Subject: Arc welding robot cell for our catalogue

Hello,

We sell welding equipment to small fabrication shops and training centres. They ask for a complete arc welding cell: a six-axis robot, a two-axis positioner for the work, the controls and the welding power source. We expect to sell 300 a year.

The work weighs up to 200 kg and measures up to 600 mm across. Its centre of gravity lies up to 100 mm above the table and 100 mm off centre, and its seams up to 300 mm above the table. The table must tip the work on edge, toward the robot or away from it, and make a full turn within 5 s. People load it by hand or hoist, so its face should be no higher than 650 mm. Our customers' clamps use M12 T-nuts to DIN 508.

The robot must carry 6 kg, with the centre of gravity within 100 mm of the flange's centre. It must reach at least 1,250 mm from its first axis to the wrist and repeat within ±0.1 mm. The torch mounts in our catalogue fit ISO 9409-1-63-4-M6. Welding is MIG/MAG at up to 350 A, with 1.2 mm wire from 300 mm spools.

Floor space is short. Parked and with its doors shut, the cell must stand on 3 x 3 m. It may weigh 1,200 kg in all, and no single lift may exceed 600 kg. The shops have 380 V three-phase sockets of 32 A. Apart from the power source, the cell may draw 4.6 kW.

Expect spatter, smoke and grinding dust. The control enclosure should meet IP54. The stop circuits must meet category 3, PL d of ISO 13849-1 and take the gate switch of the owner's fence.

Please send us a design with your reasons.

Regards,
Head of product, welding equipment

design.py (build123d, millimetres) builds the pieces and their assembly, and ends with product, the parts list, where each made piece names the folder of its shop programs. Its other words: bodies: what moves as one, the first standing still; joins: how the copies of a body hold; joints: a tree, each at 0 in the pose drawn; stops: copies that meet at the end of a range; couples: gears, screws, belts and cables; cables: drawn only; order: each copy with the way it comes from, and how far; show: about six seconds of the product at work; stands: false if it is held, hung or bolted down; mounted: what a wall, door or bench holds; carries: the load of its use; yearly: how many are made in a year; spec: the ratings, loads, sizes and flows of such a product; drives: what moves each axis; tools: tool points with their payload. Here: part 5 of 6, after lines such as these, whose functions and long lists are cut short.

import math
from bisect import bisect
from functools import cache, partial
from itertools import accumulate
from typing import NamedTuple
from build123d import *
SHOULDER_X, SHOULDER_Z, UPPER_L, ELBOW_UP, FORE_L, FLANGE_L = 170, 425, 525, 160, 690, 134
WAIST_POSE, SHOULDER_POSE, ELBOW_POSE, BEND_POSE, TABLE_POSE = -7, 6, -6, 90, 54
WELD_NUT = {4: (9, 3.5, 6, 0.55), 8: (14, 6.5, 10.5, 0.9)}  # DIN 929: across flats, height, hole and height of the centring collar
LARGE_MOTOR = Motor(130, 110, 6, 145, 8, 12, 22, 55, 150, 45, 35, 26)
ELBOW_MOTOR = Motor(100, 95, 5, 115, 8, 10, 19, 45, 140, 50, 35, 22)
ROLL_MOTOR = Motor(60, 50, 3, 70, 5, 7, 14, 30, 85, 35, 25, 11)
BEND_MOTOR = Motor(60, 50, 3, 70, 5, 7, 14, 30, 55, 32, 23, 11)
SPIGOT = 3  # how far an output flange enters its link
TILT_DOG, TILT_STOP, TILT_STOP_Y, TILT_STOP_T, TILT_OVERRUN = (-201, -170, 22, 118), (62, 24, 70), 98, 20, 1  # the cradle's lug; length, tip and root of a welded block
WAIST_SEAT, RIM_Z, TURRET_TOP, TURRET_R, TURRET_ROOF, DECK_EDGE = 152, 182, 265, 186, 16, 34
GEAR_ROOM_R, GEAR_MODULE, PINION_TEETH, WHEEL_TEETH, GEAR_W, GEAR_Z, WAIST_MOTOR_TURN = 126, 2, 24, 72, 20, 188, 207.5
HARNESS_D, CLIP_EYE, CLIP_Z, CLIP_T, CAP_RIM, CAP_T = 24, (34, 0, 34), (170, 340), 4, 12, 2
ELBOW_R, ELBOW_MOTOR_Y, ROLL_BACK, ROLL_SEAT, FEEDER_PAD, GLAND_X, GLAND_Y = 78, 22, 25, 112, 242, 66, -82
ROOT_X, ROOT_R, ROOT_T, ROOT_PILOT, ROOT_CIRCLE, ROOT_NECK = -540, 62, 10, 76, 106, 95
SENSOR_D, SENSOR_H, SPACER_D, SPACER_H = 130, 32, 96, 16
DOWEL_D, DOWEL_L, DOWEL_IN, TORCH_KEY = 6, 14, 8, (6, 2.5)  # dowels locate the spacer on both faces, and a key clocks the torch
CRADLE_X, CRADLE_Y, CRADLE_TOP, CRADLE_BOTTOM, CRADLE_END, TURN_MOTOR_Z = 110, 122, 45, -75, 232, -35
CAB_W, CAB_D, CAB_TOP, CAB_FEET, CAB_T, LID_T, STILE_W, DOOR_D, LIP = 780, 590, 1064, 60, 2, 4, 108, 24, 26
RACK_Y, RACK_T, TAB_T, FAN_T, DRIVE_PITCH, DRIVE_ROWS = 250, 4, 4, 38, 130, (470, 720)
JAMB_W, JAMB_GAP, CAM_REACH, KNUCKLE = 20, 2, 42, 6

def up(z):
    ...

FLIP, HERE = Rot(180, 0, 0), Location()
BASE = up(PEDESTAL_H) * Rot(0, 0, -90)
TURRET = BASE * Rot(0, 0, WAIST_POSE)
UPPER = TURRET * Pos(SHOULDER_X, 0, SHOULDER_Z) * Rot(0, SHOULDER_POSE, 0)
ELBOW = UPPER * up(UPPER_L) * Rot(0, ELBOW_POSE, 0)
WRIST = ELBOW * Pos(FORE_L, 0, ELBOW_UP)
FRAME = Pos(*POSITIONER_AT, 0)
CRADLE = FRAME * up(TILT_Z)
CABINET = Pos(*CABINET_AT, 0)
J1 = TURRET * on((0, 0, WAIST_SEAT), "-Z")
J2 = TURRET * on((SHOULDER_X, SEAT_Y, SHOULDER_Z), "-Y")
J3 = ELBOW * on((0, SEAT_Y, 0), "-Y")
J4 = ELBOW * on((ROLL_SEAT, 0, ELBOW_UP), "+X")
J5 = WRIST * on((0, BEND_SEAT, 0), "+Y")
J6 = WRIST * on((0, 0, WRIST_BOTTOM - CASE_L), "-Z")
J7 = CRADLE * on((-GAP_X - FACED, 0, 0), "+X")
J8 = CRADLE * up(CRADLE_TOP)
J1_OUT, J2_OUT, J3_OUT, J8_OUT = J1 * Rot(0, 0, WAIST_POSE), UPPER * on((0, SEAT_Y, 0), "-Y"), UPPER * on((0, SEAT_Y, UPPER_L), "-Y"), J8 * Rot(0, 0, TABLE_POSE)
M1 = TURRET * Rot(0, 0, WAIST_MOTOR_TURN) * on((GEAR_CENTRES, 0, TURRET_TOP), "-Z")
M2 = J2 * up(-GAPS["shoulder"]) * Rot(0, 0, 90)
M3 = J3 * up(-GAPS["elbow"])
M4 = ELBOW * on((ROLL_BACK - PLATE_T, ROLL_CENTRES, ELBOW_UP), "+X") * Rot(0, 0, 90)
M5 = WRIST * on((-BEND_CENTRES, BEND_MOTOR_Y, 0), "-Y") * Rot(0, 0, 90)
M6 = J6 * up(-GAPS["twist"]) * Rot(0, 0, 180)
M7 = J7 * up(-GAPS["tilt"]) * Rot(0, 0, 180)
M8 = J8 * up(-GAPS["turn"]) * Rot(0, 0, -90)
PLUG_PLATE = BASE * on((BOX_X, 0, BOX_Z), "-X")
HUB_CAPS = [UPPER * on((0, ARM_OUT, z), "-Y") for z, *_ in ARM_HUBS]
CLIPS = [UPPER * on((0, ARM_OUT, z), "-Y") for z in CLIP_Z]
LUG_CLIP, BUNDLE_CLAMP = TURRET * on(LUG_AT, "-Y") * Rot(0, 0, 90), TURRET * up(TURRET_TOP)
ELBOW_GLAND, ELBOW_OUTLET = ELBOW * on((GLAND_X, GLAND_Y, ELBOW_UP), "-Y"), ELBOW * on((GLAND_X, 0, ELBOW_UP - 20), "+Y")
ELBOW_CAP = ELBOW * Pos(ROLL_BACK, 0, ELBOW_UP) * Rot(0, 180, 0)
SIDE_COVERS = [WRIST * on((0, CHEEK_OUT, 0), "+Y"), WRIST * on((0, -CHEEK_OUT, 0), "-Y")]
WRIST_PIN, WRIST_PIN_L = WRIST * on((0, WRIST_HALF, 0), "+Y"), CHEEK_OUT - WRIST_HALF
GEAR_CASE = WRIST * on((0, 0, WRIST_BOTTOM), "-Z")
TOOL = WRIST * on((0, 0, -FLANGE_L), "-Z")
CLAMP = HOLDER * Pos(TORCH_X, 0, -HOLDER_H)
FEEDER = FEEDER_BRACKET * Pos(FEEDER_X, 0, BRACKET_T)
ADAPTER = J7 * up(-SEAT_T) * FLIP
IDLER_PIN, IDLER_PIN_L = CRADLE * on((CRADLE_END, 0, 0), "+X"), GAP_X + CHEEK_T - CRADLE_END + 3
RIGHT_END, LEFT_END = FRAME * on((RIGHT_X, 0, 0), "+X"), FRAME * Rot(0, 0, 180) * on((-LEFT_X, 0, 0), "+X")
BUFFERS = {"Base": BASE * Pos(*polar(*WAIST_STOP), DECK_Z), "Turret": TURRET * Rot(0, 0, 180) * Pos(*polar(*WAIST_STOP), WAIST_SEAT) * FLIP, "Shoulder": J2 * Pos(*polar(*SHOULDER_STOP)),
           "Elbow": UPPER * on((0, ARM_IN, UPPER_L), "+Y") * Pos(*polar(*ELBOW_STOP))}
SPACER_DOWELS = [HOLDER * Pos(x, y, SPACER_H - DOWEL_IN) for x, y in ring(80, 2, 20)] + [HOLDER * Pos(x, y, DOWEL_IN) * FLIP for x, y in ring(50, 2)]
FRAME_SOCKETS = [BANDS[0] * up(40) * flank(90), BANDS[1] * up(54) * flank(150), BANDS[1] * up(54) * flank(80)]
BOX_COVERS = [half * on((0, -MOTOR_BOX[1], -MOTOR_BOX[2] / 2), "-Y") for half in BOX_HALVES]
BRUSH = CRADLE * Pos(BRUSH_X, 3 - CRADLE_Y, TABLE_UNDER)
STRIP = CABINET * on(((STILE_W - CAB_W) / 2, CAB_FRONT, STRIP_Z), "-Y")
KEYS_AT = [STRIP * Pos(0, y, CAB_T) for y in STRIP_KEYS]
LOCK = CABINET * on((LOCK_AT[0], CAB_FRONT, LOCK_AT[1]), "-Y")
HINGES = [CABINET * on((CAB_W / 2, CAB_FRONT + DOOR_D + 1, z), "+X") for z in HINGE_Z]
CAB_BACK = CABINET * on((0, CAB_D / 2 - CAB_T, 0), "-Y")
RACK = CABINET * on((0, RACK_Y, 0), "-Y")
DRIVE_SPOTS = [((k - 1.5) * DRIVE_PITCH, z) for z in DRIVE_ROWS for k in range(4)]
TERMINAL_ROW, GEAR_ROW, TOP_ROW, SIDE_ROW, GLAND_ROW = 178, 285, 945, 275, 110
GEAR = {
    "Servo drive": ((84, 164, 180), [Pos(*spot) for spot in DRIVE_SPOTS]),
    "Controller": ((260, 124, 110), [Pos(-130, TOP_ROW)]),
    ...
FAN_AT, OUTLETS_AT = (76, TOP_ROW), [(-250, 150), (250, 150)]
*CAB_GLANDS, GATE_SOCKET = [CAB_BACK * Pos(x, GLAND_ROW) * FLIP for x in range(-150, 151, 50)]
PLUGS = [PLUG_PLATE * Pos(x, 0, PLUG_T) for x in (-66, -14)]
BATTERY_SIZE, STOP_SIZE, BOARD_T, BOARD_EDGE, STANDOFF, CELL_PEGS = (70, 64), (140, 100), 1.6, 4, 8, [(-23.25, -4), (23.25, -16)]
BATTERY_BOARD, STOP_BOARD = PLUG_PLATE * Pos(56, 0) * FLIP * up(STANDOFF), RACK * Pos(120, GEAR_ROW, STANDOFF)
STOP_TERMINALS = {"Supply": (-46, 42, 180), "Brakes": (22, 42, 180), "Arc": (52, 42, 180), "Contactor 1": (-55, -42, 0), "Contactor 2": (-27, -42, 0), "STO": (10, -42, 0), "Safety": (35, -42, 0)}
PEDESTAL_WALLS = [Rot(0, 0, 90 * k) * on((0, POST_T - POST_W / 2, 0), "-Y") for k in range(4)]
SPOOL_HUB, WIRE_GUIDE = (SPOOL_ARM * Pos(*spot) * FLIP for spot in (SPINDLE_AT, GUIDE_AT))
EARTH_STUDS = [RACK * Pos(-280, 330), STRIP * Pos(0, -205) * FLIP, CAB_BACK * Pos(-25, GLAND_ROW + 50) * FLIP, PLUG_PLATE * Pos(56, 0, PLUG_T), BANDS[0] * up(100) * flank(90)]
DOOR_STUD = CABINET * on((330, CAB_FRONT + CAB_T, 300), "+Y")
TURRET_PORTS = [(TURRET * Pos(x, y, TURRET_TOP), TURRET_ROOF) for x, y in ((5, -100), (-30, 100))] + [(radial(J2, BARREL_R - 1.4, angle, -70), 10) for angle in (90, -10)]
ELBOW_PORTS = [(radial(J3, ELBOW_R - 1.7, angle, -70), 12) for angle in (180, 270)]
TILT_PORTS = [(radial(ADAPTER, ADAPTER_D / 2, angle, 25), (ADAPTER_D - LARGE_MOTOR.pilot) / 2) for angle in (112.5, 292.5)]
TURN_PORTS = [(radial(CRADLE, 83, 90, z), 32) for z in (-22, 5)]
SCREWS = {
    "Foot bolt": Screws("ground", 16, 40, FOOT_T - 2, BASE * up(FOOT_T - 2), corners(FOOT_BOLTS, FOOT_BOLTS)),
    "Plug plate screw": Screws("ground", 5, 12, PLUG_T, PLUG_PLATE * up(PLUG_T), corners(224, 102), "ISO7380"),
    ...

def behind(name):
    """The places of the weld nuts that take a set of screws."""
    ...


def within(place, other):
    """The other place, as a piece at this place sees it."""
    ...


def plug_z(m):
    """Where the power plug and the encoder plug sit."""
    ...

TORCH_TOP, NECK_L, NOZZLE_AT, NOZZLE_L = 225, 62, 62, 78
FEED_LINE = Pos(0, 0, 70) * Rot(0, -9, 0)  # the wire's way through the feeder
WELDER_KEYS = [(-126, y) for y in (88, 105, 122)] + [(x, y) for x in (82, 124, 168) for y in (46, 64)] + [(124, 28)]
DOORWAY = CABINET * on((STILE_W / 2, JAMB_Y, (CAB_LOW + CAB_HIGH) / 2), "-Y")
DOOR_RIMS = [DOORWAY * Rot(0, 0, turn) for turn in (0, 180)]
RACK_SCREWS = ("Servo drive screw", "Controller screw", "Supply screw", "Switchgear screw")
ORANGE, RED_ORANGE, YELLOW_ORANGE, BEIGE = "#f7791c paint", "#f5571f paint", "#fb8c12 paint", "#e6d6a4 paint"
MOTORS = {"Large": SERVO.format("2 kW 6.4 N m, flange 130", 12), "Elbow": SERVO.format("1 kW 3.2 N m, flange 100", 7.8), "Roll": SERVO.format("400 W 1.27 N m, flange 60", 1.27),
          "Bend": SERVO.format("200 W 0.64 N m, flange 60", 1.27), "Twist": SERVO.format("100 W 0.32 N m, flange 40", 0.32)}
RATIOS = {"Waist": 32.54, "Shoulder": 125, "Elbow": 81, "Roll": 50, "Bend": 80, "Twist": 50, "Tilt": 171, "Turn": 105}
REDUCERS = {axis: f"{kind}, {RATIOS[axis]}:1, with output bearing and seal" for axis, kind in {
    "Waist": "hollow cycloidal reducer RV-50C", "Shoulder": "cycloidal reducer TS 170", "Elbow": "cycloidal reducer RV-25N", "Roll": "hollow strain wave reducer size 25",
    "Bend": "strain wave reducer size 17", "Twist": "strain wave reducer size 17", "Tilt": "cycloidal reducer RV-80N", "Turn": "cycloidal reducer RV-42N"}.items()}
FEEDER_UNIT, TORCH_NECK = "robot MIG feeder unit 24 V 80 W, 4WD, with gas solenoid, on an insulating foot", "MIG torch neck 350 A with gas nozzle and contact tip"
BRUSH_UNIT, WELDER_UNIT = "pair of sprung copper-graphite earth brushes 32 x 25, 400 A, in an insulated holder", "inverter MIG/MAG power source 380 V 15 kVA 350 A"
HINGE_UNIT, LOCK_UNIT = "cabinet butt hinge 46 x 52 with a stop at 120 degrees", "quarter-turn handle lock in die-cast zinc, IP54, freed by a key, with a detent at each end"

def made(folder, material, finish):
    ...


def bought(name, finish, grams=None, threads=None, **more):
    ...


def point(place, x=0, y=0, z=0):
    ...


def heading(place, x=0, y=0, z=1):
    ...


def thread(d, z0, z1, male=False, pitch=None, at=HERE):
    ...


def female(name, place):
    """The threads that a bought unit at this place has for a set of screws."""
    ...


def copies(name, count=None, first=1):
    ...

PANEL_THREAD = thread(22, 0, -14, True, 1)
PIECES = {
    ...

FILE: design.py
    "Roll encoder": bought(MOTORS["Roll"], "black plastic", 110),
    "Roll rotor": bought(MOTORS["Roll"], "steel", 280),
    "Roll plate": made("roll_plate", "mild steel S235", "zinc steel"),
    "Roll pulley": made("roll_pulley", "aluminium 6061-T6", "aluminium"),
    "Small pulley": made("small_pulley", "aluminium 6061-T6", "aluminium"),
    "Roll belt": bought("toothed belt HTD 250-5M-9", "black rubber", material="rubber CR"),
    "Feeder bracket": made("feeder_bracket", "mild steel S235", "black paint"),
    "Feeder frame": bought(FEEDER_UNIT, "black plastic", 3300, female("Feeder screw", FEEDER)),
    "Feeder plate": bought(FEEDER_UNIT, "#8a6a4c paint", 1100),
    "Feed roll": bought(FEEDER_UNIT, "blackened steel", 130),
    "Feed knob": bought(FEEDER_UNIT, "black plastic", 30),
    "Roll flange": made("roll_flange", "aluminium 6061-T6", RED_ORANGE),
    "Cable sleeve": made("cable_sleeve", "aluminium 6061-T6", "aluminium"),
    "Forearm": made("forearm", "aluminium A356", ORANGE),
    "Side cover": made("side_cover", "aluminium A356", ORANGE),
    "Bend reducer case": bought(REDUCERS["Bend"], "blackened steel", 380),
    "Bend reducer output": bought(REDUCERS["Bend"], "steel", 230, female("Bend output screw", J5)),
    "Bend reducer input": bought(REDUCERS["Bend"], "steel", 70),
    "Bend stator": bought(MOTORS["Bend"], "#1d1f22 paint", 640),
    "Bend brake": bought(MOTORS["Bend"], "#141414 paint", 350),
    "Bend encoder": bought(MOTORS["Bend"], "black plastic", 100),
    "Bend rotor": bought(MOTORS["Bend"], "steel", 190),
    "Bend plate": made("bend_plate", "mild steel S235", "zinc steel"),
    "Bend belt": bought("toothed belt HTD 500-5M-9", "black rubber", material="rubber CR"),
    "Wrist bearing outer": bought("ball bearing 6810-2RS, 50 x 65 x 7", "steel", 30),
    "Wrist bearing inner": bought("ball bearing 6810-2RS, 50 x 65 x 7", "steel", 22),
    "Wrist body": made("wrist_body", "aluminium A356", YELLOW_ORANGE),
    "Wrist trunnion": made("wrist_trunnion", "steel C45", "blackened steel"),
    "Gear case": made("gear_case", "aluminium 6061-T6", "aluminium"),
    "Twist reducer case": bought(REDUCERS["Twist"], "blackened steel", 380),
    "Twist reducer output": bought(REDUCERS["Twist"], "steel", 230, female("Twist output screw", J6)),
    "Twist reducer input": bought(REDUCERS["Twist"], "steel", 50, female("Twist input screw", M6)),
    "Twist stator": bought(MOTORS["Twist"], "#1d1f22 paint", 330),
    "Twist brake": bought(MOTORS["Twist"], "#141414 paint", 190),
    "Twist encoder": bought(MOTORS["Twist"], "black plastic", 50),
    "Twist rotor": bought(MOTORS["Twist"], "steel", 80),
    "Tool flange": made("tool_flange", "alloy steel 42CrMo4", "blackened steel"),
    "Tool dowel": bought(f"ISO2338 {DOWEL_D}x{DOWEL_L}", "steel"),
    "Collision mount": bought("torch collision sensor with 24 V switch", "#4a423c paint", 680, female("Torch holder screw", TOOL)),
    "Torch spacer": made("torch_spacer", "phenolic laminate", "#9fd4e6 plastic"),
    "Insulating bush": bought("insulating shoulder bush for M6, laminate", "black plastic", 1, material="phenolic laminate"),
    "Holder washer": bought("ISO7089 M6", "zinc steel"),
    "Torch holder": made("torch_holder", "aluminium 6061-T6", "aluminium"),
    "Torch body": bought("air-cooled robot MIG torch body 350 A, with a locating key", "#8c7a62 paint", 620, [thread(20, -14, 4, pitch=1.5)]),
    "Torch neck": bought(TORCH_NECK, "brass", 210, [thread(20, -14, 1, True, 1.5)]),
    "Torch nozzle": bought(TORCH_NECK, "copper", 110),
    "Bed": made("bed", "mild steel S235", YELLOW_ORANGE),
    "Drive cheek": made("drive_cheek", "mild steel S235", YELLOW_ORANGE),
    "Idler cheek": made("idler_cheek", "mild steel S235", YELLOW_ORANGE),
    "Outer cheek": made("outer_cheek", "mild steel S235", YELLOW_ORANGE),
    "Drive band": made("drive_band", "mild steel S235", YELLOW_ORANGE),
    "Idler band": made("idler_band", "mild steel S235", YELLOW_ORANGE),
    "Sill": made("sill", "mild steel S235", YELLOW_ORANGE),
    "Tilt stop": made("tilt_stop", "mild steel S235", YELLOW_ORANGE),
    "Hood crown": made("hood_crown", "mild steel S235", YELLOW_ORANGE),
    "Left hood": made("left_hood", "steel DC01", YELLOW_ORANGE),
    "Left hood end": made("left_hood_end", "steel DC01", YELLOW_ORANGE),
    "Right hood": made("right_hood", "steel DC01", YELLOW_ORANGE),
    "Right hood end": made("right_hood_end", "steel DC01", YELLOW_ORANGE),
    "Frame gland": bought("snap-in cable gland 24 mm for 6 mm plate, sealing on 9 to 17 mm", "black plastic", 8, material="PA6"),
    "Cabinet gland": bought("snap-in cable gland 24 mm for 2 mm sheet, sealing on 9 to 17 mm", "black plastic", 7, material="PA6"),
    "Jack nut": bought("ISO4032 M12", "blackened steel"),
    "Tilt reducer case": bought(REDUCERS["Tilt"], "blackened steel", 2600),
    "Tilt reducer output": bought(REDUCERS["Tilt"], "steel", 5700),
    "Tilt reducer input": bought(REDUCERS["Tilt"], "steel", 500, female("Tilt input screw", M7)),
    "Tilt O-ring": bought("O-ring 157 x 2 NBR", "black rubber", material="rubber NBR"),
    "Tilt adapter": made("tilt_adapter", "aluminium 6061-T6", "aluminium"),
    "Idler bearing outer": bought("ball bearing 6014-2RS, 70 x 110 x 20", "steel", 350),
    "Idler bearing inner": bought("ball bearing 6014-2RS, 70 x 110 x 20", "steel", 250),
    "Cradle": made("cradle", "cast iron", "#f5681f paint"),
    "Idler trunnion": made("idler_trunnion", "steel C45", "blackened steel"),
    "Turn reducer case": bought(REDUCERS["Turn"], "blackened steel", 1700),
    "Turn reducer output": bought(REDUCERS["Turn"], "steel", 4300, female("Table screw", J8_OUT)),
    "Turn reducer input": bought(REDUCERS["Turn"], "steel", 500, female("Turn input screw", M8)),
    "Turn O-ring": bought("O-ring 128 x 2 NBR", "black rubber", material="rubber NBR"),
    "Roll grommet": bought("split multi-hole cable grommet 22 mm", "black rubber", material="rubber EPDM"),
    "Bend grommet": bought("split multi-hole cable grommet 26 mm", "black rubber", material="rubber EPDM"),
    "Tilt grommet": bought("split multi-hole cable grommet 32 mm", "black rubber", material="rubber EPDM"),
    "Motor box": made("motor_box", "steel DC01", ORANGE),
    "Motor box side": made("motor_box_side", "steel DC01", ORANGE),
    "Motor box cover": made("motor_box_cover", "steel DC01", ORANGE),
    "Brush case": made("brush_case", "steel DC01", ORANGE),
    "Brush holder": bought(BRUSH_UNIT, "brass", 1200, female("Brush holder screw", BRUSH)),
    "Earth brush": bought(BRUSH_UNIT, "#3a2c26 paint", 220),
    "Table hub": made("table_hub", "steel C45", "#d8481c paint"),
    "Table": made("table", "mild steel S235", "#9a8068 steel"),
    "Cabinet lid": made("cabinet_lid", "mild steel S235", BEIGE),
    "Cabinet left": made("cabinet_left", "steel DC01", BEIGE),
    "Cabinet right": made("cabinet_right", "steel DC01", BEIGE),
    "Cabinet door": made("cabinet_door", "steel DC01", BEIGE),
    "Door gasket": bought("self-adhesive closed-cell foam strip 16 x 6", "black foam", material="foam"),
    "Door rim": made("door_rim", "steel DC01", BEIGE),
    "Door head": made("door_head", "steel DC01", BEIGE),
    "Small weld nut": bought("weld nut DIN 929 M4", "steel", 1.3, [thread(4, -WELD_NUT[4][3], WELD_NUT[4][1])]),
    "Large weld nut": bought("weld nut DIN 929 M8", "steel", 5, [thread(8, -WELD_NUT[8][3], WELD_NUT[8][1])]),
    "Earth stud": bought("earth stud M6, welded, with cable lug and locking nut", "steel", 8),
    "Mains plug": bought("CEE mains plug 400 V 32 A, five poles", "#c82020 plastic", 260),
    "Cabinet back": made("cabinet_back", "steel DC01", BEIGE),
    "Mounting plate": made("mounting_plate", "steel DC01", BEIGE),
    "Switch strip": made("switch_strip", "steel DC01", "black paint"),
    "Stop board": made("stop_board", "FR4", "green"),
    "Levelling foot": bought("machine foot 56 x 60, M8", "black plastic", 110, [thread(8, 0, 12, True)]),
    "Eye bolt": bought("eye bolt DIN 580 M8", "zinc steel", 60, [thread(8, 0, -13, True)]),
    "Frame leaf": bought(HINGE_UNIT, "black paint", 38),
    "Door leaf": bought(HINGE_UNIT, "black paint", 32),
    "Door lock": bought(LOCK_UNIT, "black paint", 150, female("Lock screw", LOCK)),
    "Lock handle": bought(LOCK_UNIT, "black paint", 80, female("Lock cam screw", LOCK)),
    "Lock cam": bought("steel lock cam 42 mm with ramps, square drive", "zinc steel", 22),
    "Main switch": bought("main switch 3 poles 400 V 32 A, lockable", "#e8c830 plastic", 210, [PANEL_THREAD]),
    "Stop button": bought("emergency stop button 22 mm, two break contacts", "#d42020 plastic", 70, [PANEL_THREAD]),
    "Lamp button": bought("lit push button 22 mm 24 V", "#e87860 plastic", 45, [PANEL_THREAD]),
    "Selector": bought("key selector switch 22 mm 24 V, two channels", "chrome", 55, [PANEL_THREAD]),
    "Pendant socket": bought("keyed round connector 19 poles with plug", "black plastic", 90, [PANEL_THREAD]),
    "Gate socket": bought("keyed round connector 8 poles with plug", "black plastic", 80, [PANEL_THREAD]),
    "Ring nut": bought("ring nut M22 x 1", "black plastic", 3, [thread(22, 0, 5, pitch=1)]),
    "Servo drive": bought("AC servo drive, three-phase 220 V 2 kW, 30 A peak, with brake output and two STO inputs", "#30343a plastic", 1900),
    "Controller": bought("robot motion controller 24 V, 8 axes, EtherCAT, welding interface", "grey paint", 2400),
    "Power supply": bought("power supply 220 V to 24 V 20 A", "aluminium", 1500),
    "Contactor": bought("contactor 3 poles 400 V 32 A with mirror contact, coil 24 V with varistor", "grey plastic", 520),
    "Breaker": bought("circuit breaker 400 V, 3 poles D10 and 1 pole C6, 6 kA", "white plastic", 480),
    "Mains filter": bought("mains filter 400 V 16 A, three phases and neutral", "aluminium", 700),
    "Braking resistor": bought("braking resistor 40 ohm 200 W in an aluminium case, with thermal switch", "aluminium", 450),
    "Safety controller": bought("safety controller 24 V, category 3 PL d, 16 pulse-tested inputs, two safe outputs 2 A, monitored reset and feedback loop", "#e8c830 plastic", 300),
    "Fuse block": bought("fuse block 24 V, six ways: 8, 6.3, 4, 1, 1 and 1 A", "grey plastic", 160),
    "Terminal strip": bought("finger-proof terminal strip on a rail, 64 ways in two tiers, 500 V 24 A", "grey plastic", 450),
    "Transformer": bought("three-phase isolating transformer 380 V to 220 V, 5 kVA, with covered terminals", "#4c5054 paint", 45000),
    "Floor stud": bought("flanged weld stud M8 x 16", "steel", 7, [thread(8, 1.5, 16, True)]),
    "Transformer nut": bought("ISO4032 M8", "zinc steel"),
    "Air filter": bought("filter grille 148 x 148 with mat and gasket, IP54", "#d8d4c8 plastic", 110),
    "Fan": bought("fan 120 x 38, 24 V 7 W", "black plastic", 170, female("Fan screw", CAB_BACK * Pos(*FAN_AT, CAB_T))),
    "Pendant": bought("teach pendant 24 V with stop button and enabling switch", "#f0ead8 plastic", 1600),
    "Welder case": bought(WELDER_UNIT, "#f0512a paint", 11000),
    "Welder front": bought(WELDER_UNIT, "#1a1412 plastic", 2500),
    "Welder stack": bought(WELDER_UNIT, "aluminium", 29000),
    "Welder handle": bought(WELDER_UNIT, "#e8d8b0 paint", 400),
    "Welder display": bought(WELDER_UNIT, "#454040 plastic", 40),
    "Welder knob": bought(WELDER_UNIT, "#d42828 plastic", 12),
    "Welder selector": bought(WELDER_UNIT, "black plastic", 12),
    "Welder stud": bought(WELDER_UNIT, "chrome", 20),
    "Welder key": bought(WELDER_UNIT, "grey plastic", 3),
    "Welder socket": bought(WELDER_UNIT, "#8a2a20 plastic", 160),
    "Welder plug": bought(WELDER_UNIT, "chrome", 70),
    "Welder foot": bought(WELDER_UNIT, "black plastic", 60),
}
PIECES.update({name: {"bought": f"{s.kind} M{s.d}x{s.length}", "finish": "blackened steel"} for name, s in SCREWS.items()})
BODIES = {
    "ground": ["Floor plate-1"],
    "turret": ["Turret-1", "Waist reducer case-1", "Waist O-ring-1", "Cable tube-1", "Large stator-1", "Large brake-1", "Large motor ring-1", "Large encoder-1", "Shoulder reducer case-1",
        "Shoulder O-ring-1", "Large stator-2", "Large brake-2", "Large motor ring-2", "Large encoder-2", *copies("Grease plug", 4), "Bundle clamp-1", "Conduit clip-1", "Spool arm-1", "Spool hub-1",
        "Wire guide-1", "Buffer-2", "Buffer-3"],
    "waist input": ["Waist reducer input-1", "Waist gear-1"],
    "waist rotor": ["Waist pinion-1", "Large rotor-1"],
    "upper arm": ["Shoulder reducer output-1", "Upper arm-1", "Shoulder hub cap-1", "Elbow hub cap-1", *copies("Conduit clip", 2, 2), "Elbow reducer output-1", "Shoulder screw ring-1",
        "Elbow screw ring-1", "Buffer-4"],
    "shoulder rotor": ["Shoulder reducer input-1", "Large rotor-2"],
    "elbow": ["Elbow housing-1", "Elbow cap-1", "Elbow reducer case-1", "Elbow O-ring-1", "Elbow stator-1", "Elbow brake-1", "Elbow motor ring-1", "Elbow encoder-1", *copies("Grease plug", 2, 5),
        "Harness socket-1", "Outlet bush-1", "Roll reducer case-1", "Roll stator-1", "Roll brake-1", "Roll encoder-1", "Roll plate-1", "Roll belt-1", "Feeder bracket-1", "Feeder frame-1",
        "Feeder plate-1", *copies("Feed roll", 4), *copies("Feed knob", 2)],
    "elbow rotor": ["Elbow reducer input-1", "Elbow rotor-1"],
    "forearm": ["Roll reducer output-1", "Roll flange-1", "Cable sleeve-1", "Forearm-1", *copies("Side cover", 2), "Bend reducer case-1", "Bend stator-1", "Bend brake-1", "Bend encoder-1",
        "Bend plate-1", "Bend belt-1", "Wrist bearing outer-1", "Roll grommet-1"],
    "roll input": ["Roll reducer input-1", "Roll pulley-1"],
    "roll rotor": ["Roll rotor-1", "Small pulley-1"],
    "wrist": ["Bend reducer output-1", "Wrist bearing inner-1", "Wrist body-1", "Wrist trunnion-1", "Gear case-1", "Twist reducer case-1", "Twist stator-1", "Twist brake-1", "Twist encoder-1",
        "Bend grommet-1"],
    "bend input": ["Bend reducer input-1", "Small pulley-3"],
    "bend rotor": ["Bend rotor-1", "Small pulley-2"],
    "tool": ["Twist reducer output-1", "Tool flange-1", *copies("Tool dowel", 5), "Collision mount-1", "Torch spacer-1", *copies("Insulating bush", 4), *copies("Holder washer", 4), "Torch holder-1",
        "Torch body-1", "Torch neck-1", "Torch nozzle-1"],
    "twist rotor": ["Twist reducer input-1", "Twist rotor-1"],
    "cradle": ["Tilt reducer output-1", *copies("Grease plug", 2, 9), "Idler bearing inner-1", "Cradle-1", "Idler trunnion-1", "Turn reducer case-1", "Turn O-ring-1", "Large stator-4",
        "Large brake-4", "Large motor ring-4", "Large encoder-4", "Tilt grommet-1", *copies("Motor box", 2), *copies("Motor box side", 2), *copies("Motor box cover", 2),
        *copies("Small weld nut", 8, 21), "Brush case-1", "Brush holder-1", *copies("Earth brush", 2)],
    "tilt rotor": ["Tilt reducer input-1", "Large rotor-3"],
    "table": ["Turn reducer output-1", "Table hub-1", "Table-1"],
    "turn rotor": ["Turn reducer input-1", "Large rotor-4"],
    "door": ["Cabinet door-1", *copies("Small weld nut", 4, 9), "Earth stud-6", *copies("Door leaf", 2), "Door lock-1", "Door gasket-1"],
    "lock handle": ["Lock handle-1", "Lock cam-1"],
}
for name, s in SCREWS.items():
    BODIES[s.body] += copies(name)


class Drive(NamedTuple):
    """An axis: the links that it joins, its place, its range from the pose as drawn, its motor and its ratings in N m and degrees a second."""
    on: str
    moves: str
    place: Location
    range: list
    motor: tuple
    motor_at: Location
    rated: float
    peak: float
    speed: float


# Each rating is the lesser of the reducer's and of the motor's through its gearing, at 80% (cycloidal) or 70% (strain wave).
# The ranges are the controller's; hard stops stand behind those of waist, shoulder, elbow and tilt. With the torch cable on, the controller keeps the twist within 110 degrees
# of the pose as drawn, and its ramps of 0.4 s keep the tilting moment on the roll reducer's bearing under the 258 N m that it is rated for.
DRIVES = {
    "Waist": Drive("ground", "turret", TURRET, [-165 - WAIST_POSE, 165 - WAIST_POSE], ("Large", 1), M1, 490, 1225, 175),
    "Shoulder": Drive("turret", "upper arm", J2 * FLIP, [-75 - SHOULDER_POSE, 135 - SHOULDER_POSE], ("Large", 2), M2, 495, 1237, 175),
    "Elbow": Drive("upper arm", "elbow", J3 * FLIP, [-170 - ELBOW_POSE, 83 - ELBOW_POSE], ("Elbow", 1), M3, 205, 612, 185),
    "Roll": Drive("elbow", "forearm", J4, [-180, 180], ("Roll", 1), M4, 39, 98, 330),
    "Bend": Drive("forearm", "wrist", J5, [-130 - BEND_POSE, 130 - BEND_POSE], ("Bend", 1), M5, 22, 43, 360),
    "Twist": Drive("wrist", "tool", J6, [-360, 360], ("Twist", 1), M6, 11, 33, 600),
    "Tilt": Drive("ground", "cradle", J7, [-90, 90], ("Large", 3), M7, 784, 1960, 70),
    "Turn": Drive("cradle", "table", J8, [-360, 360], ("Large", 4), M8, 412, 1029, 100),
}
SAME_WAY = ("Tilt", "Turn")  # axes that turn the same way as their reducer's input
OFFSET_INPUTS = {"Waist": J1, "Roll": J4, "Bend": J5}  # reducers that their motor drives through a gear or a belt


def motor_part(axis, part):
    size, number = DRIVES[axis].motor
    return f"{size} {part}-{number}"


def hinge(name, carrier, moves, place, way, **more):
    return {"name": name, "type": "hinge", "on": carrier, "moves": moves, "at": point(place), "axis": heading(way), **more}


JOINTS, COUPLES = [], []
for axis, drive in DRIVES.items():
    name = axis.lower()
    carrier = drive.moves if axis in ("Waist", "Elbow") else drive.on
    fast = f"{name} input" if axis in OFFSET_INPUTS else f"{name} rotor"
    JOINTS += [hinge(name, drive.on, drive.moves, drive.place, drive.place, range=drive.range), hinge(f"{name} rotor", carrier, f"{name} rotor", drive.motor_at, drive.place)]
    JOINTS += [hinge(fast, carrier, fast, OFFSET_INPUTS[axis], drive.place)] if axis in OFFSET_INPUTS else []
    COUPLES += [{"follows": fast, "drive": name, "ratio": RATIOS[axis] * (1 if axis in SAME_WAY else -1), "between": [f"{axis} reducer input-1", f"{axis} reducer output-1"], "unit": True}]
JOINTS += [hinge("door", "ground", "door", HINGES[0] * up(KNUCKLE), CABINET, range=[0, 120], after={"door lock": 90}, holds_by="hand"),
           hinge("door lock", "door", "lock handle", LOCK, LOCK, range=[0, 90], holds_by=["Lock handle-1", "Door lock-1"])]
COUPLES += [{"follows": "waist rotor", "drive": "waist input", "ratio": -WHEEL_TEETH / PINION_TEETH, "between": ["Waist pinion-1", "Waist gear-1"]},
            {"follows": "roll rotor", "drive": "roll input", "between": ["Small pulley-1", "Roll pulley-1"], "belt": "Roll belt-1"},
            {"follows": "bend rotor", "drive": "bend input", "between": ["Small pulley-2", "Small pulley-3"], "belt": "Bend belt-1"}]
STOPS = [("waist", (-168.5 - WAIST_POSE, 168.5 - WAIST_POSE), ["Buffer-2", "Buffer-1"]), ("shoulder", (-78 - SHOULDER_POSE, 138 - SHOULDER_POSE), ["Upper arm-1", "Buffer-3"]),
         ("elbow", (-173 - ELBOW_POSE, 86 - ELBOW_POSE), ["Elbow housing-1", "Buffer-4"]), ("tilt", (90 + TILT_OVERRUN,), ["Cradle-1", "Tilt stop-1"]), ("tilt", (-90 - TILT_OVERRUN,), ["Cradle-1", "Tilt stop-2"])]


def joined(kind, piece, *others):
    return [[other, piece, kind] for other in others]


# Welds are MAG fillets on plate, TIG seams on sheet, and projection welds under nuts and studs. Cable tube and sleeve are set in retaining compound.
# The reducers' output faces, the tilt adapter and the switch strip are bedded in liquid gasket, which is not drawn
JOINS = [
    *joined("weld", "Floor plate-1", *copies("Pedestal wall", 4)), *joined("weld", "Pedestal top-1", *copies("Pedestal wall", 4)),
    *[[f"Pedestal wall-{k}", f"Pedestal wall-{k % 4 + 1}", "weld"] for k in range(1, 5)],
    *joined("weld", "Bed-1", "Drive cheek-1", "Idler cheek-1", "Outer cheek-1", "Outer cheek-2", "Sill-1", "Sill-2"),
    *joined("weld", "Drive band-1", "Drive cheek-1", "Outer cheek-1", "Sill-1", "Sill-2"), *joined("weld", "Idler band-1", "Idler cheek-1", "Outer cheek-2", "Sill-1", "Sill-2"),
    *joined("weld", "Left hood-1", "Left hood end-1"), *joined("weld", "Right hood-1", "Right hood end-1"), *joined("weld", "Motor box-1", "Motor box-2", *copies("Motor box side", 2)),
    *joined("weld", "Motor box-2", *copies("Motor box side", 2), *copies("Small weld nut", 4, 25)), *joined("weld", "Motor box-1", *copies("Small weld nut", 4, 21)),
    *joined("weld", "Drive cheek-1", *copies("Tilt stop", 2)), *joined("weld", "Left hood-1", "Hood crown-1"), *joined("weld", "Right hood-1", "Hood crown-2"),
    *[[piece, side, "weld"] for piece in (*copies("Door head", 2), *copies("Door rim", 2), "Cabinet back-1") for side in ("Cabinet left-1", "Cabinet right-1")],
    *[[f"Door head-{k}", f"{piece}-{k}", "weld"] for k in (1, 2) for piece in ("Cabinet lid", "Door rim")],
    *joined("weld", "Cabinet back-1", *copies("Small weld nut", 8, 13)), *joined("weld", "Cabinet lid-1", *copies("Floor stud", 4)),
    *[[panel, lid, "weld"] for panel in ("Cabinet left-1", "Cabinet right-1", "Cabinet back-1") for lid in copies("Cabinet lid", 2)], *joined("weld", "Cabinet back-1", "Mounting plate-1"),
    *joined("press", "Base-1", "Shaft seal-1"), *joined("glue", "Turret-1", "Cable tube-1"), *joined("glue", "Roll flange-1", "Cable sleeve-1"), *joined("press", "Tool flange-1", "Tool dowel-1"),
    *joined("press", "Pedestal top-1", *copies("Base dowel", 2)), *joined("press", "Torch spacer-1", *copies("Tool dowel", 4, 2)),
    *joined("press", "Wrist trunnion-1", "Wrist bearing inner-1"), *joined("press", "Idler trunnion-1", "Idler bearing inner-1"),
    *joined("press", "Cable sleeve-1", "Roll grommet-1"), *joined("press", "Wrist trunnion-1", "Bend grommet-1"), *joined("press", "Cradle-1", "Tilt grommet-1"),
    *joined("press", "Elbow housing-1", "Outlet bush-1"), *joined("snap", "Drive band-1", "Frame gland-1"), *joined("snap", "Idler band-1", *copies("Frame gland", 2, 2)), *joined("snap", "Cabinet back-1", *copies("Cabinet gland", 6)),
    *joined("weld", "Cabinet left-1", *copies("Small weld nut", 4)), *joined("weld", "Cabinet right-1", *copies("Small weld nut", 4, 5)), *joined("weld", "Cabinet door-1", *copies("Small weld nut", 4, 9)),
    *joined("weld", "Cabinet lid-1", *copies("Large weld nut", 4)), *joined("weld", "Cabinet lid-2", *copies("Large weld nut", 4, 5)), *joined("weld", "Drive band-1", "Large weld nut-9"),
    *[[stud, f"{piece}-1", "weld"] for stud, piece in zip(copies("Earth stud", 6), ("Mounting plate", "Switch strip", "Cabinet back", "Plug plate", "Drive band", "Cabinet door"))],
    *joined("glue", "Cabinet door-1", "Door gasket-1"), *joined("clamp", "Torch holder-1", "Torch body-1"), *joined("rests", "Cabinet lid-2", "Pendant-1"),
]


# Order of assembly

def named(names):
    return [n if n[-1].isdigit() or n[0] == "@" else f"{n}-1" for n in ([names] if isinstance(names, str) else names)]


def put(names, place=None, travel=120, way=(0, 0, 1)):
    """Pieces that come along a place's z, or along another way in it."""
    return {"put": named(names), **({} if place is None else {"from": heading(place, *way), "travel": travel})}


def fasten(*names):
    return [put(copies(name), SCREWS[name].seat, SCREWS[name].length + 25) for name in names]


def fasten_aside(name):
    """Screws under an overhang: each is brought in from the side, and takes an offset torque wrench."""
    s = SCREWS[name]
    leg = lambda length, *way: [round(length * v, 3) for v in heading(s.seat, *way)]
    return [{"put": [copy], "path": [leg(s.length + 8, 0, 0, 1), leg(200, x, y, 0)]} for copy, (x, y) in zip(copies(name), s.spots)]


def group(name, steps, place, travel=200, way=(0, 0, 1)):
    return [{"group": name, "steps": steps}, put("@" + name, place, travel, way)]


BACK = (0, 0, -1)


def motor_with(axis, *steps):
    sealed = [{"put": [motor_part(axis, "motor ring")], "in_place": "opened"}] * (DRIVES[axis].motor[0] in ("Large", "Elbow"))
    return [put([motor_part(axis, part) for part in ("stator", "rotor", "brake", "encoder")]), *sealed, *steps]


def reducer_with(axis, *steps):
    sealed = [{"put": [f"{axis} O-ring-1"], "in_place": "opened"}] * (f"{axis} O-ring" in PIECES)
    return [put([f"{axis} reducer {part}" for part in ("case", "output", "input")[:2 + (axis in OFFSET_INPUTS)]]), *sealed, *steps]


def fit_reducer(axis, place, *steps, way=(0, 0, 1)):
    return [*group(f"{axis} reducer", reducer_with(axis, *steps), place, 130, way), *fasten(f"{axis} case screw")]


def fit_motor(axis):
    """A motor that carries its reducer's input gear."""
    at = DRIVES[axis].motor_at
    return [*group(f"{axis} motor", motor_with(axis, put(f"{axis} reducer input", at, 70), *fasten(f"{axis} input screw")), at, 280, BACK), *fasten(f"{axis} motor screw")]


def fit_belt_motor(axis, pulley):
    at = DRIVES[axis].motor_at
    steps = motor_with(axis, put(f"{axis} plate", at, 50), *fasten(f"{axis} motor screw"), put(pulley, at, 40), *fasten(f"{axis} pinion screw"))
    return [*group(f"{axis} motor", steps, at, 160, BACK if axis == "Roll" else (0, 0, 1)), *fasten(f"{axis} plate screw"), {"put": [f"{axis} belt-1"], "in_place": "wound"}]


def fit_trunnion(name, place):
    return [*group(f"{name} trunnion", [put(f"{name} trunnion"), put([f"{name} bearing inner", f"{name} bearing outer"], place, 60, BACK)], place), *fasten(f"{name} pin screw")]


def one_by_one(names, places, travel=60):
    return [put(name, place, travel) for name, place in zip(names, places)]


def fit_buffer(name):
    return [put(f"Buffer-{list(BUFFERS).index(name) + 1}", BUFFERS[name], 70), *fasten(f"{name} buffer screw")]


def plug_ports(ports, first):
    return one_by_one(copies("Grease plug", len(ports), first), [at for at, _ in ports])


WAIST_STEPS = [
    put("Turret"), *plug_ports(TURRET_PORTS, 1), *fit_buffer("Turret"), *fit_buffer("Shoulder"), *fit_reducer("Waist", J1, put("Waist gear", TURRET, 40), *fasten("Waist gear screw")), put("Cable tube", TURRET, 450),
    *group("Waist motor", motor_with("Waist", put("Waist pinion", M1, 70), *fasten("Waist pinion screw")), TURRET, 350), *fasten("Waist motor screw"),
    put("Bundle clamp", TURRET, 40), put("Conduit clip-1", LUG_CLIP, 40), *fasten("Bundle clamp screw", "Lug clip screw")]
PLUG_STEPS = [put("Plug plate"), put("Earth stud-4", PLUG_PLATE, 30), put(["Power plug", "Signal plug"], PLUG_PLATE, 40), *fasten("Power plug screw", "Signal plug screw"),
              put(copies("Standoff", 4), BATTERY_BOARD, 30), put("Battery board", BATTERY_BOARD, 30), *fasten("Battery board screw")]
ELBOW_STEPS = [
    put("Elbow housing"), *plug_ports(ELBOW_PORTS, 5), *fit_reducer("Elbow", J3), *fit_motor("Elbow"), put("Harness socket", ELBOW_GLAND, 40), *fasten("Harness socket screw"), put("Outlet bush", ELBOW_OUTLET, 30),
    *fit_reducer("Roll", J4, put("Roll pulley", J4, 50, BACK), *fasten("Roll pulley screw")), *fit_belt_motor("Roll", "Small pulley-1"),
    *group("Roll flange", [put("Roll flange"), put("Cable sleeve", J4, 130), put("Roll grommet", J4, 40)], J4), *fasten("Roll output screw")]
# The twist motor is plugged to its leads on the bench. They pass the wrist's open side and are drawn back as it goes in; trunnion and split grommet follow.
FOREARM_STEPS = [
    put("Forearm"), put("Wrist body", WRIST, 150, (1, 0, 0)), *fit_reducer("Bend", J5, put("Small pulley-3", J5, 30, BACK), *fasten("Bend pulley screw"), way=BACK),
    *fasten("Bend output screw"), *fit_belt_motor("Bend", "Small pulley-2"), *group("Twist drive", [put("Gear case"), *fit_motor("Twist")], GEAR_CASE, 160), *fasten("Gear case screw"),
    *fit_trunnion("Wrist", WRIST_PIN), put("Bend grommet", WRIST_PIN, 60), *fit_reducer("Twist", J6),
    *group("Tool flange", [put("Tool flange"), put("Tool dowel", TOOL, 30)], TOOL, 60), *fasten("Twist output screw")]
ARM_STEPS = [
    put("Base"), put("Shaft seal", BASE), *fit_buffer("Base"), *group("Waist", WAIST_STEPS, BASE), *fasten("Waist output screw"), *group("Plug plate", PLUG_STEPS, PLUG_PLATE, 60), *fasten("Plug plate screw"),
    *fit_reducer("Shoulder", J2), *fit_motor("Shoulder"), put("Upper arm", J2), put("Shoulder screw ring", J2), *fasten("Shoulder output screw"), *fit_buffer("Elbow"),
    *group("Elbow", ELBOW_STEPS, J3, 200, BACK), put("Elbow screw ring", J3), *fasten("Elbow output screw"),
    *group("Forearm", FOREARM_STEPS, J4), *fasten_aside("Forearm screw"), put(copies("Conduit clip", 2, 2), J2, 40), *fasten("Conduit clip screw"),
    *one_by_one(["Shoulder hub cap", "Elbow hub cap", *copies("Side cover", 2)], HUB_CAPS + SIDE_COVERS), *fasten("Shoulder cap screw", "Elbow hub screw", "Near cover screw", "Far cover screw"),
    put("Feeder bracket", ELBOW, 60), *fasten("Feeder bracket screw"), put(["Feeder frame", "Feeder plate", *copies("Feed roll", 4), *copies("Feed knob", 2)], ELBOW), *fasten("Feeder screw"),
    put("Elbow cap", ELBOW_CAP, 260, (1, 0, 0)), *fasten("Elbow cap screw"),
    *group("Spool holder", [put("Spool arm"), put(["Spool hub", "Wire guide"], SPOOL_HUB, 40), *fasten("Spindle screw", "Wire guide screw")], SPOOL_HUB), *fasten("Spool arm screw"),
    put("Collision mount", TOOL, 50), *fasten("Collision mount screw"),
    *group("Torch spacer", [put("Torch spacer"), *one_by_one(copies("Tool dowel", 4, 2), SPACER_DOWELS, 20)], TOOL, 40),
    put("Torch holder", TOOL, 40), put(copies("Insulating bush", 4), TOOL, 40), put(copies("Holder washer", 4), TOOL, 40), *fasten("Torch holder screw"),
    put("Torch body", CLAMP, 420), *fasten("Torch clamp screw"), put(["Torch neck", "Torch nozzle"], CLAMP, 40, BACK)]
BOX_NUTS = behind("Front cover screw") + behind("Back cover screw")
POSITIONER_STEPS = [
    put("Bed"), put(["Drive cheek", "Idler cheek"], FRAME), put(copies("Tilt stop", 2), J7, 80), put(copies("Outer cheek", 2), FRAME), put("Idler band", FRAME, 600),
    *group("Drive band", [put("Drive band"), put("Large weld nut-9", behind("Earth screw")[0], 20), put("Earth stud-5", EARTH_STUDS[4], 30)], FRAME, 600), put(copies("Sill", 2), FRAME, 600),
    put(copies("Jack nut", 4), FRAME, 30), *fasten("Jack screw", "Earth screw"), *one_by_one(copies("Frame gland", 3), FRAME_SOCKETS), *fit_reducer("Tilt", J7),
    {"group": "Cradle", "steps": [
        put("Cradle"), *plug_ports(TURN_PORTS, 9), put("Tilt grommet", IDLER_PIN, 60), *fit_reducer("Turn", J8), *fit_motor("Turn"),
        *group("Motor box", [put("Motor box"), put("Motor box-2", FRAME, 60, (0, 1, 0)), *one_by_one(copies("Small weld nut", 8, 21), BOX_NUTS, 20), put(copies("Motor box side", 2), FRAME, 220)], FRAME, 220, BACK),
        *fasten("Motor box screw"), *one_by_one(copies("Motor box cover", 2), BOX_COVERS), *fasten("Front cover screw", "Back cover screw"),
        put("Brush case", J7), *fasten("Brush case screw"), put(["Brush holder", *copies("Earth brush", 2)], FRAME), *fasten("Brush holder screw")]},
    {"put": ["@Cradle"], "path": [[SPIGOT + 2, 0, 0], [0, 0, 500]]}, *fasten("Tilt output screw"), *fit_trunnion("Idler", IDLER_PIN),
    *group("Tilt adapter", [put("Tilt adapter"), *plug_ports(TILT_PORTS, 7)], ADAPTER, 180), *fasten("Tilt adapter screw"), *fit_motor("Tilt"), put("Table hub", FRAME), put("Table", FRAME), *fasten("Table screw"),
    *group("Left hood", [put("Left hood"), put("Left hood end", LEFT_END, 240), put("Hood crown-1", LEFT_END, 30, BACK)], LEFT_END, 260),
    *group("Right hood", [put("Right hood"), put("Right hood end", RIGHT_END), put("Hood crown-2", RIGHT_END, 30, BACK)], RIGHT_END),
    *fasten("Left hood screw", "Right hood screw", "Left crown screw", "Right crown screw")]
PANEL_UNITS = ["Main switch", "Stop button", *copies("Lamp button", 2), *copies("Selector", 2), "Pendant socket"]
CABINET_STEPS = [
    put("Cabinet lid-1"), put(copies("Large weld nut", 4), CABINET, 20), put(copies("Floor stud", 4), CABINET, 30), put(["Cabinet left", "Cabinet right"], CABINET),
    put(copies("Small weld nut", 4), STRIP, 20, BACK), put(copies("Small weld nut", 4, 5), HINGES[0], 40, BACK),
    *group("Cabinet back", [put("Cabinet back"), put(copies("Small weld nut", 8, 13), RACK, 20), put("Mounting plate", RACK), put("Earth stud-1", RACK, 30), put("Earth stud-3", RACK, 30, BACK)], CABINET, 1100),
    *group("Roof", [put("Cabinet lid-2"), put(copies("Large weld nut", 4, 5), CABINET, 20, BACK)], CABINET),
    put(copies("Door head", 2), DOORWAY, 60), *one_by_one(copies("Door rim", 2), DOOR_RIMS),
    put(copies("Levelling foot", 4), CABINET, 40, BACK), put(copies("Eye bolt", 4), CABINET, 40), put(copies("Cabinet gland", 6), RACK, 40, BACK), put("Fan", CAB_BACK, 200),
    put(copies("Air filter", 3), RACK, 40, BACK), *fasten("Fan screw", "Outlet screw"), put("Gate socket", GATE_SOCKET, 70), put("Ring nut-8", GATE_SOCKET, 60, BACK),
    put([copy for name, (_, places) in GEAR.items() for copy in copies(name, len(places))], RACK, 700), *[put(copies(name), RACK, 700) for name in RACK_SCREWS],
    put(copies("Standoff", 10, 5), RACK, 40), put(["Stop board", "Battery board-2"], RACK, 700), *fasten("Stop board screw", "Rack battery screw"),
    {"put": ["Transformer-1"], "path": [[0, 0, LIP + 10], [0, -400, 0]]}, put(copies("Transformer nut", 4), CABINET, 30),
    {"group": "Door", "steps": [
        put("Cabinet door"), put(copies("Small weld nut", 4, 9), HINGES[0], 20, BACK), put("Earth stud-6", DOOR_STUD, 30), put("Door gasket", DOORWAY, 60, BACK), put(["Door lock", "Lock handle"], LOCK, 50),
        *fasten("Lock screw")]},
    put("@Door", DOORWAY, 150), put([*copies("Frame leaf", 2), *copies("Door leaf", 2)], HINGES[0], 40), *fasten("Door hinge screw", "Side hinge screw"),
    *[{"put": [f"{name}-1"], "path": [[0, 35, 0], [-aside, 0, 0], [0, -150, 0]]} for name, aside in (("Lock cam", 85), ("Lock cam screw", 100))],
    *group("Switch strip", [put("Switch strip"), put("Earth stud-2", STRIP, 30, BACK), put(PANEL_UNITS, STRIP, 70), put(copies("Ring nut", 7), STRIP, 60, BACK)], STRIP), *fasten("Strip screw"),
    put("Pendant", CABINET)]
WELDER_PARTS = ["Welder case", "Welder front", "Welder stack", "Welder handle", "Welder plug", "Welder selector", "Welder stud",
                *[c for name, count in (("display", 2), ("knob", 2), ("key", len(WELDER_KEYS)), ("socket", 2), ("foot", 4)) for c in copies(f"Welder {name}", count)]]
ORDER = [
    put("Floor plate"), *one_by_one(copies("Pedestal wall", 4), PEDESTAL_WALLS), put("Pedestal top", HERE), *fasten("Lifting hole plug"), put(copies("Base dowel", 2), HERE, 40),
    *group("Arm", ARM_STEPS, HERE), *fasten_aside("Foot bolt"),
    *group("Positioner", POSITIONER_STEPS, HERE), *group("Cabinet", CABINET_STEPS, HERE), put(WELDER_PARTS, HERE), put(copies("Mains plug", 2), HERE)]


# Cables

def way(body, place, *stations):
    """Stations of a cable on one body: a point, and a direction where it matters."""
    return [[body, point(place, *s[:3]), *([heading(place, *s[3:])] if len(s) > 3 else [])] for s in stations]


def cable(d, *ways, finish="black rubber"):
    stations = [s for w in ways for s in w]
    spots = [Vector(s[1]) for s in stations]
    legs = [(b - a).normalized() for a, b in zip(spots, spots[1:])]
    lean = [legs[0], *((a + b).normalized() for a, b in zip(legs, legs[1:])), legs[-1]]
    return {"d": d, "finish": finish, "through": [s if len(s) > 2 else [*s, [round(v, 4) for v in w]] for s, w in zip(stations, lean)]}


def plug_in(body, place, m, k):
    """The end of a lead on a motor's power plug (0) or encoder plug (1)."""
    return way(body, place, (0, m.size / 2 + m.plug, plug_z(m)[k], 0, -1, 0))

def through_waist(plug, z, x, y):
    """From a plug at the back of the base, under the deck and up the cable tube."""
    start = within(BASE, PLUGS[plug] * up(-22)).position
    return way("ground", BASE, (start.X, start.Y, z, 1, 0, 0), (x - 76, y, 15 + 1.2 * (7.5 - x), 1, 0, 0), (x, y, 92, 0, 0, 1)) + way("turret", TURRET, (x, y, TURRET_TOP + 17, 0, 0, 1))


def through_roll(y, z):
    """From the elbow's socket, round behind the pulley and forward through the sleeve."""
    return (way("elbow", ELBOW * up(ELBOW_UP), (GLAND_X + y, GLAND_Y + 8, z, 0, 1, 0), (40, -40 - y, z, -1, 0, 0), (14, -40 - y, z, -1, 0, 0), (-6 - y, -20, z, 0, 1, 0), (14, y, z, 1, 0, 0), (34, y, z, 1, 0, 0))
            + way("forearm", WRIST, (ROOT_X - 18, y, z, 1, 0, 0), (-400, y, z, 1, 0, 0)))


def terminal(name, along=0, copy=1):
    """A place on the terminals of a unit on the mounting plate."""
    (w, _, depth), places = GEAR[name]
    return RACK * places[copy - 1] * Pos(w / 4, along, depth + 12)


def on_stop_board(name):
    x, y, _ = STOP_TERMINALS[name]
    return STOP_BOARD * Pos(x, y, BOARD_T + 11)


def leaving(place, body="ground"):
    return way(body, place, (0, 0, 0, 0, 0, 1))


def reaching(place):
    return way("ground", place, (0, 0, 0, 0, 0, -1))


def from_cabinet(k, start, *stations):
    """From a terminal, down in front of the gear and out through a gland under the mounting plate."""
    x, z, out = within(RACK, start).position
    bow = [(x, z - 90, out + 70), (x, GEAR_ROW - 60, out + 30)] if z > GEAR_ROW else [((x + within(RACK, CAB_GLANDS[k]).position.X) / 2, (z + GLAND_ROW) / 2, out + 50)]
    return leaving(start) + way("ground", RACK, *bow) + way("ground", CAB_GLANDS[k], (0, 0, -80, 0, 0, 1), (0, 0, -8, 0, 0, 1), (0, 0, 30, 0, 0, 1)) + way("ground", HERE, *stations)


def backward(stations):
    return [[*s[:2], *([-v for v in w] for w in s[2:])] for s in stations[::-1]]


def into_frame(k):
    return way("ground", FRAME_SOCKETS[k], (0, 0, 60, 0, 0, -1), (0, 0, -8, 0, 0, -1))


def through_idler(k, y, z):
    """From a gland in the idler's upright, up inside its hood and through the trunnion."""
    return (way("ground", FRAME_SOCKETS[k], (0, z / 2, -8, 0, 0, -1)) + way("ground", CRADLE, (330, 20 + y, -150), (372, y, z - 55, 0, 0, 1), (320, y, z, -1, 0, 0))
            + way("cradle", CRADLE, (CRADLE_END - 6, y, z, -1, 0, 0), (CRADLE_END - 30, y, z, -1, 0, 0)))


def in_cabinet(d, start, end, bow, finish="grey plastic"):
    """A lead between two terminals on the mounting plate, which bows out this far."""
    a, b = (within(RACK, at).position for at in (start, end))
    shares = (0.15, 0.85) if math.hypot(a.X - b.X, a.Y - b.Y) > 2 * DRIVE_PITCH else (0.5,)
    return cable(d, leaving(start), way("ground", RACK, *[(a.X + (b.X - a.X) * k, a.Y + (b.Y - a.Y) * k, bow) for k in shares]), reaching(end), finish=finish)


def from_strip(d, k, end, bow=290):
    """From the back of a unit on the switch strip to a terminal."""
    x, z, _ = within(RACK, end).position
    return cable(d, way("ground", KEYS_AT[k], (0, 0, -45, 0, 0, -1), (30, 0, -150)), way("ground", RACK, (x - 40, z, bow)), reaching(end), finish="grey plastic")


def service_loop(r):
    """A spare turn of a lead under the near side cover."""
    return way("forearm", WRIST, *[(-110 + r * math.sin(a), 78 + 2.5 * k, -r * math.cos(a), math.cos(a), 0, math.sin(a)) for k, a in enumerate(math.radians(90 * k) for k in range(5))])


def on_stud(place, out=1, body="ground"):
    return way(body, place, (0, 0, 14, 0, 0, out))


def earth_wire(*ways):
    return cable(5, *ways, finish="#a8c020 plastic")


# - Mains, 380 V three-phase with neutral, from a 32 A socket: 4 mm2 through gland 6 and the main switch to the breaker; its D10 poles feed the filter and the transformer.
#   The C6 pole feeds the 24 V supply.
# - 220 V three-phase, 13 A, from the 5 kVA transformer: 2.5 mm2 through two contactors in series to the eight servo drives (30 A peak each).
#   All take the same three phases, so the DC link that they share with the braking resistor stands at 311 V.
# - Earth: from the mains cable to the stud on the mounting plate, and from there and the welded shell to transformer, door, switch strip, arm and positioner.
#   Each motor lead has an earth core too, which earths the motor and the link that it is bolted to.
# - 24 V 20 A from the power supply to the fuse block, and from there: the stop board, 8 A, for the relay and contactor coils and, through their drives,
#   the eight brakes (0.3 to 0.9 A, 5.3 A in all); the drives' logic, 6.3 A; controller, 4 A; safety controller, pendant and fan, 1 A each.
# - Stop circuit, category 3: both stop buttons, the gate switch of the owner's fence, the mode key, the pendant's enabling switch and the collision switch
#   each reach the safety controller on two pulse-tested channels. Each of its two outputs holds one contactor, one STO input of every drive and two force-guided relays
#   of the stop board, whose contacts lie in series in the brakes' supply and in the power source's enable line: a stop cuts torque, arc and wire and closes the brakes at once.
#   The outputs return only when the first lamp button is pressed and let go, and only if the break contacts of all relays and contactors have closed. With the gate open,
#   the arm moves only in teach mode, while the enabling switch is held.
# - Drives 1 to 6, waist to twist: motor and brake leads to the first terminal strip and through the arm's power cable; encoder leads to the second and through the signal cable.
#   Waist and shoulder have their own leads from the two plugs on the base (1.5 mm2 on the 16 A poles: 9 A rated, the peak for 3 s at most).
#   The harness takes the other four pairs from both plugs to the elbow. Their cores are thin-walled: 0.75 mm2 (elbow), 0.5 (roll), 0.34 (bend) and 0.25 (twist, 1.1 A).
# - Drives 7 and 8, tilt and turn: one cable each, with motor, brake and encoder cores, to the positioner's glands.
# - 3.6 V keeps the encoders' counts: one battery board in the base for the arm, one on the mounting plate for tilt and turn.
# - Welding, 350 A from the power source's own 380 V feed: a lead of 50 mm2 with gas hose and feeder cores to the feeder, torch cable to the torch; return from the table
#   through the brushes. The control cable brings the controller's commands and the enable line from the second terminal strip, and takes the collision switch there.
POWER_STRIP, SIGNAL_STRIP = (partial(terminal, "Terminal strip", copy=k) for k in (1, 2))
DRIVE_ENDS = [partial(terminal, "Servo drive", copy=k + 1) for k in range(len(DRIVE_SPOTS))]
DRIVE_CHAIN = [DRIVE_ENDS[k] for k in (0, 1, 2, 3, 7, 6, 5, 4)]
CABLES = [
    cable(8, through_waist(0, 72, -9, -10.5), way("turret", TURRET, (-4, 25, 335), (-60, 92, 385)), plug_in("turret", M1, LARGE_MOTOR, 0)),
    cable(6, through_waist(1, 72, -14.5, -3.3), way("turret", TURRET, (-8, 22, 360), (-60, 88, 462)), plug_in("turret", M1, LARGE_MOTOR, 1)),
    cable(8, through_waist(0, 84, -9, 10.5), way("turret", TURRET, (4, 50, 335), (28, 118, 410)), plug_in("turret", M2, LARGE_MOTOR, 0)),
    cable(6, through_waist(1, 84, -14.5, 3.3), way("turret", TURRET, (-4, 60, 320), (5, 170, 360), (35, 212, 415)), plug_in("turret", M2, LARGE_MOTOR, 1)),
    cable(3, way("ground", BATTERY_BOARD, (-12, 22, 9, 0, 0, 1), (-40, 20, 36)), way("ground", PLUGS[1], (0, 18, -22, 0, 0, 1)), finish="red plastic"),
    cable(10, through_waist(1, 52, 7.5, 0)),  # the harness's encoder cores, which join it under the deck
    cable(HARNESS_D, through_waist(0, 52, 7.5, 0), way("turret", TURRET, (12, -82, 362, 0, -1, 0), (6, -165, 330), (20, -220, 272)),
          way("turret", LUG_CLIP, (*CLIP_EYE, 0, -1, 0)), way("turret", TURRET, (160, -280, 266), (208, -325, 350)),
          way("upper arm", UPPER, (36, -322, 40)), *[way("upper arm", clip, (*CLIP_EYE, 0, 1, 0)) for clip in CLIPS],
          way("elbow", ELBOW, (28, -345, -40), (62, -372, 70), (GLAND_X, -285, ELBOW_UP, 0, 1, 0)), way("elbow", ELBOW_GLAND, (0, 0, 26, 0, 0, -1))),
    *[cable(d, way("elbow", ELBOW, (x, GLAND_Y + 8, ELBOW_UP - 7, 0, 1, 0), (x, -10, ELBOW_UP - 42, 0, 1, 0), (x, 62, ELBOW_UP - 20, 0, 1, 0), (x, 108, ELBOW_UP - 20, 0, 1, 0), (30, y, 125)), plug_in("elbow", M3, ELBOW_MOTOR, k))
      for k, d, x, y in ((0, 7, GLAND_X - 4, 142), (1, 5, GLAND_X + 4, 205))],
    *[cable(5, way("elbow", ELBOW * up(ELBOW_UP), (GLAND_X + x, GLAND_Y + 8, 9, 0, 1, 0), (40, -40 - x, 12, -1, 0, 0), (far, -32, 12, -1, 0, 0)), plug_in("elbow", M4, ROLL_MOTOR, k)) for k, x, far in ((0, -3, -25), (1, 3, -75))],
    *[cable(4.5, through_roll(-3, z), plug_in("forearm", M5, BEND_MOTOR, k)) for k, z in ((0, -3), (1, 3))],
    *[cable(4, through_roll(3, z), way("forearm", WRIST, (-285, 48, z), (-225, 81, z, 1, 0, 0)), service_loop(22 - z), way("forearm", WRIST, (-20, 85, z, 1, 0, 0)),
            way("wrist", WRIST, (0, 62, z, 0, -1, 0), (0, 42, z, 0, -1, 0), (0, 26, math.copysign(18.5, z), 0, 0, z))) for z in (-3, 3)],
    cable(30, way("elbow", FEEDER * FEED_LINE, (146, 0, 0, 1, 0, 0)), way("elbow", ELBOW, (440, 28, 322), (690, 42, 256), (784, 20, 165)), way("tool", CLAMP, (0, 0, TORCH_TOP, 0, 0, -1))),
    cable(5, way("elbow", FEEDER, (108, -8, 50, 1, 0, 0)), way("elbow", ELBOW, (330, -6, 298), (620, 12, 262), (745, 0, 215)), way("tool", CLAMP, (-22, -30, 290), (-12, -70, 215)),
          way("tool", TOOL * Rot(0, 0, 62), (SENSOR_D / 2 + 42, 0, 6, -1, 0, 0)), finish="white plastic"),
    cable(7, way("elbow", FEEDER * FEED_LINE, (92, 0, 42, 1, 0, 0.5), (150, 0, 44), (205, 0, 20), (235, 0, -8))),
    cable(7, way("elbow", FEEDER, (108, 6, 46, 1, 0, 0)), way("elbow", ELBOW, (250, 20, 274), (335, 24, 240), (270, 26, 226), (160, 20, 244)), way("elbow", FEEDER, (55, 12, 8, -1, 0, 0))),
    cable(7, way("elbow", ELBOW, (GLAND_X + 12, -215, ELBOW_UP - 8), (112, -205, 122), (142, -195, 78), (112, -175, 42), (102, -125, 75), (108, -100, 170), (70, -98, 280)), way("elbow", FEEDER, (8, -90, 64, -1, 0, 0))),
    # The wire conduit, 1,750 long, bows out behind the arm; its ends are never more than 1,410 apart
    cable(10, way("elbow", FEEDER * FEED_LINE, (-135, 0, 0, -1, 0, 0)), way("elbow", ELBOW, (-370, -10, 255), (-635, -130, 105)), way("turret", TURRET, (-570, -205, 895), (-650, -150, 700), (-615, 45, 560), (-395, 335, 463)),
          way("turret", WIRE_GUIDE, (0, 0, 165, 0, 0, -1))),
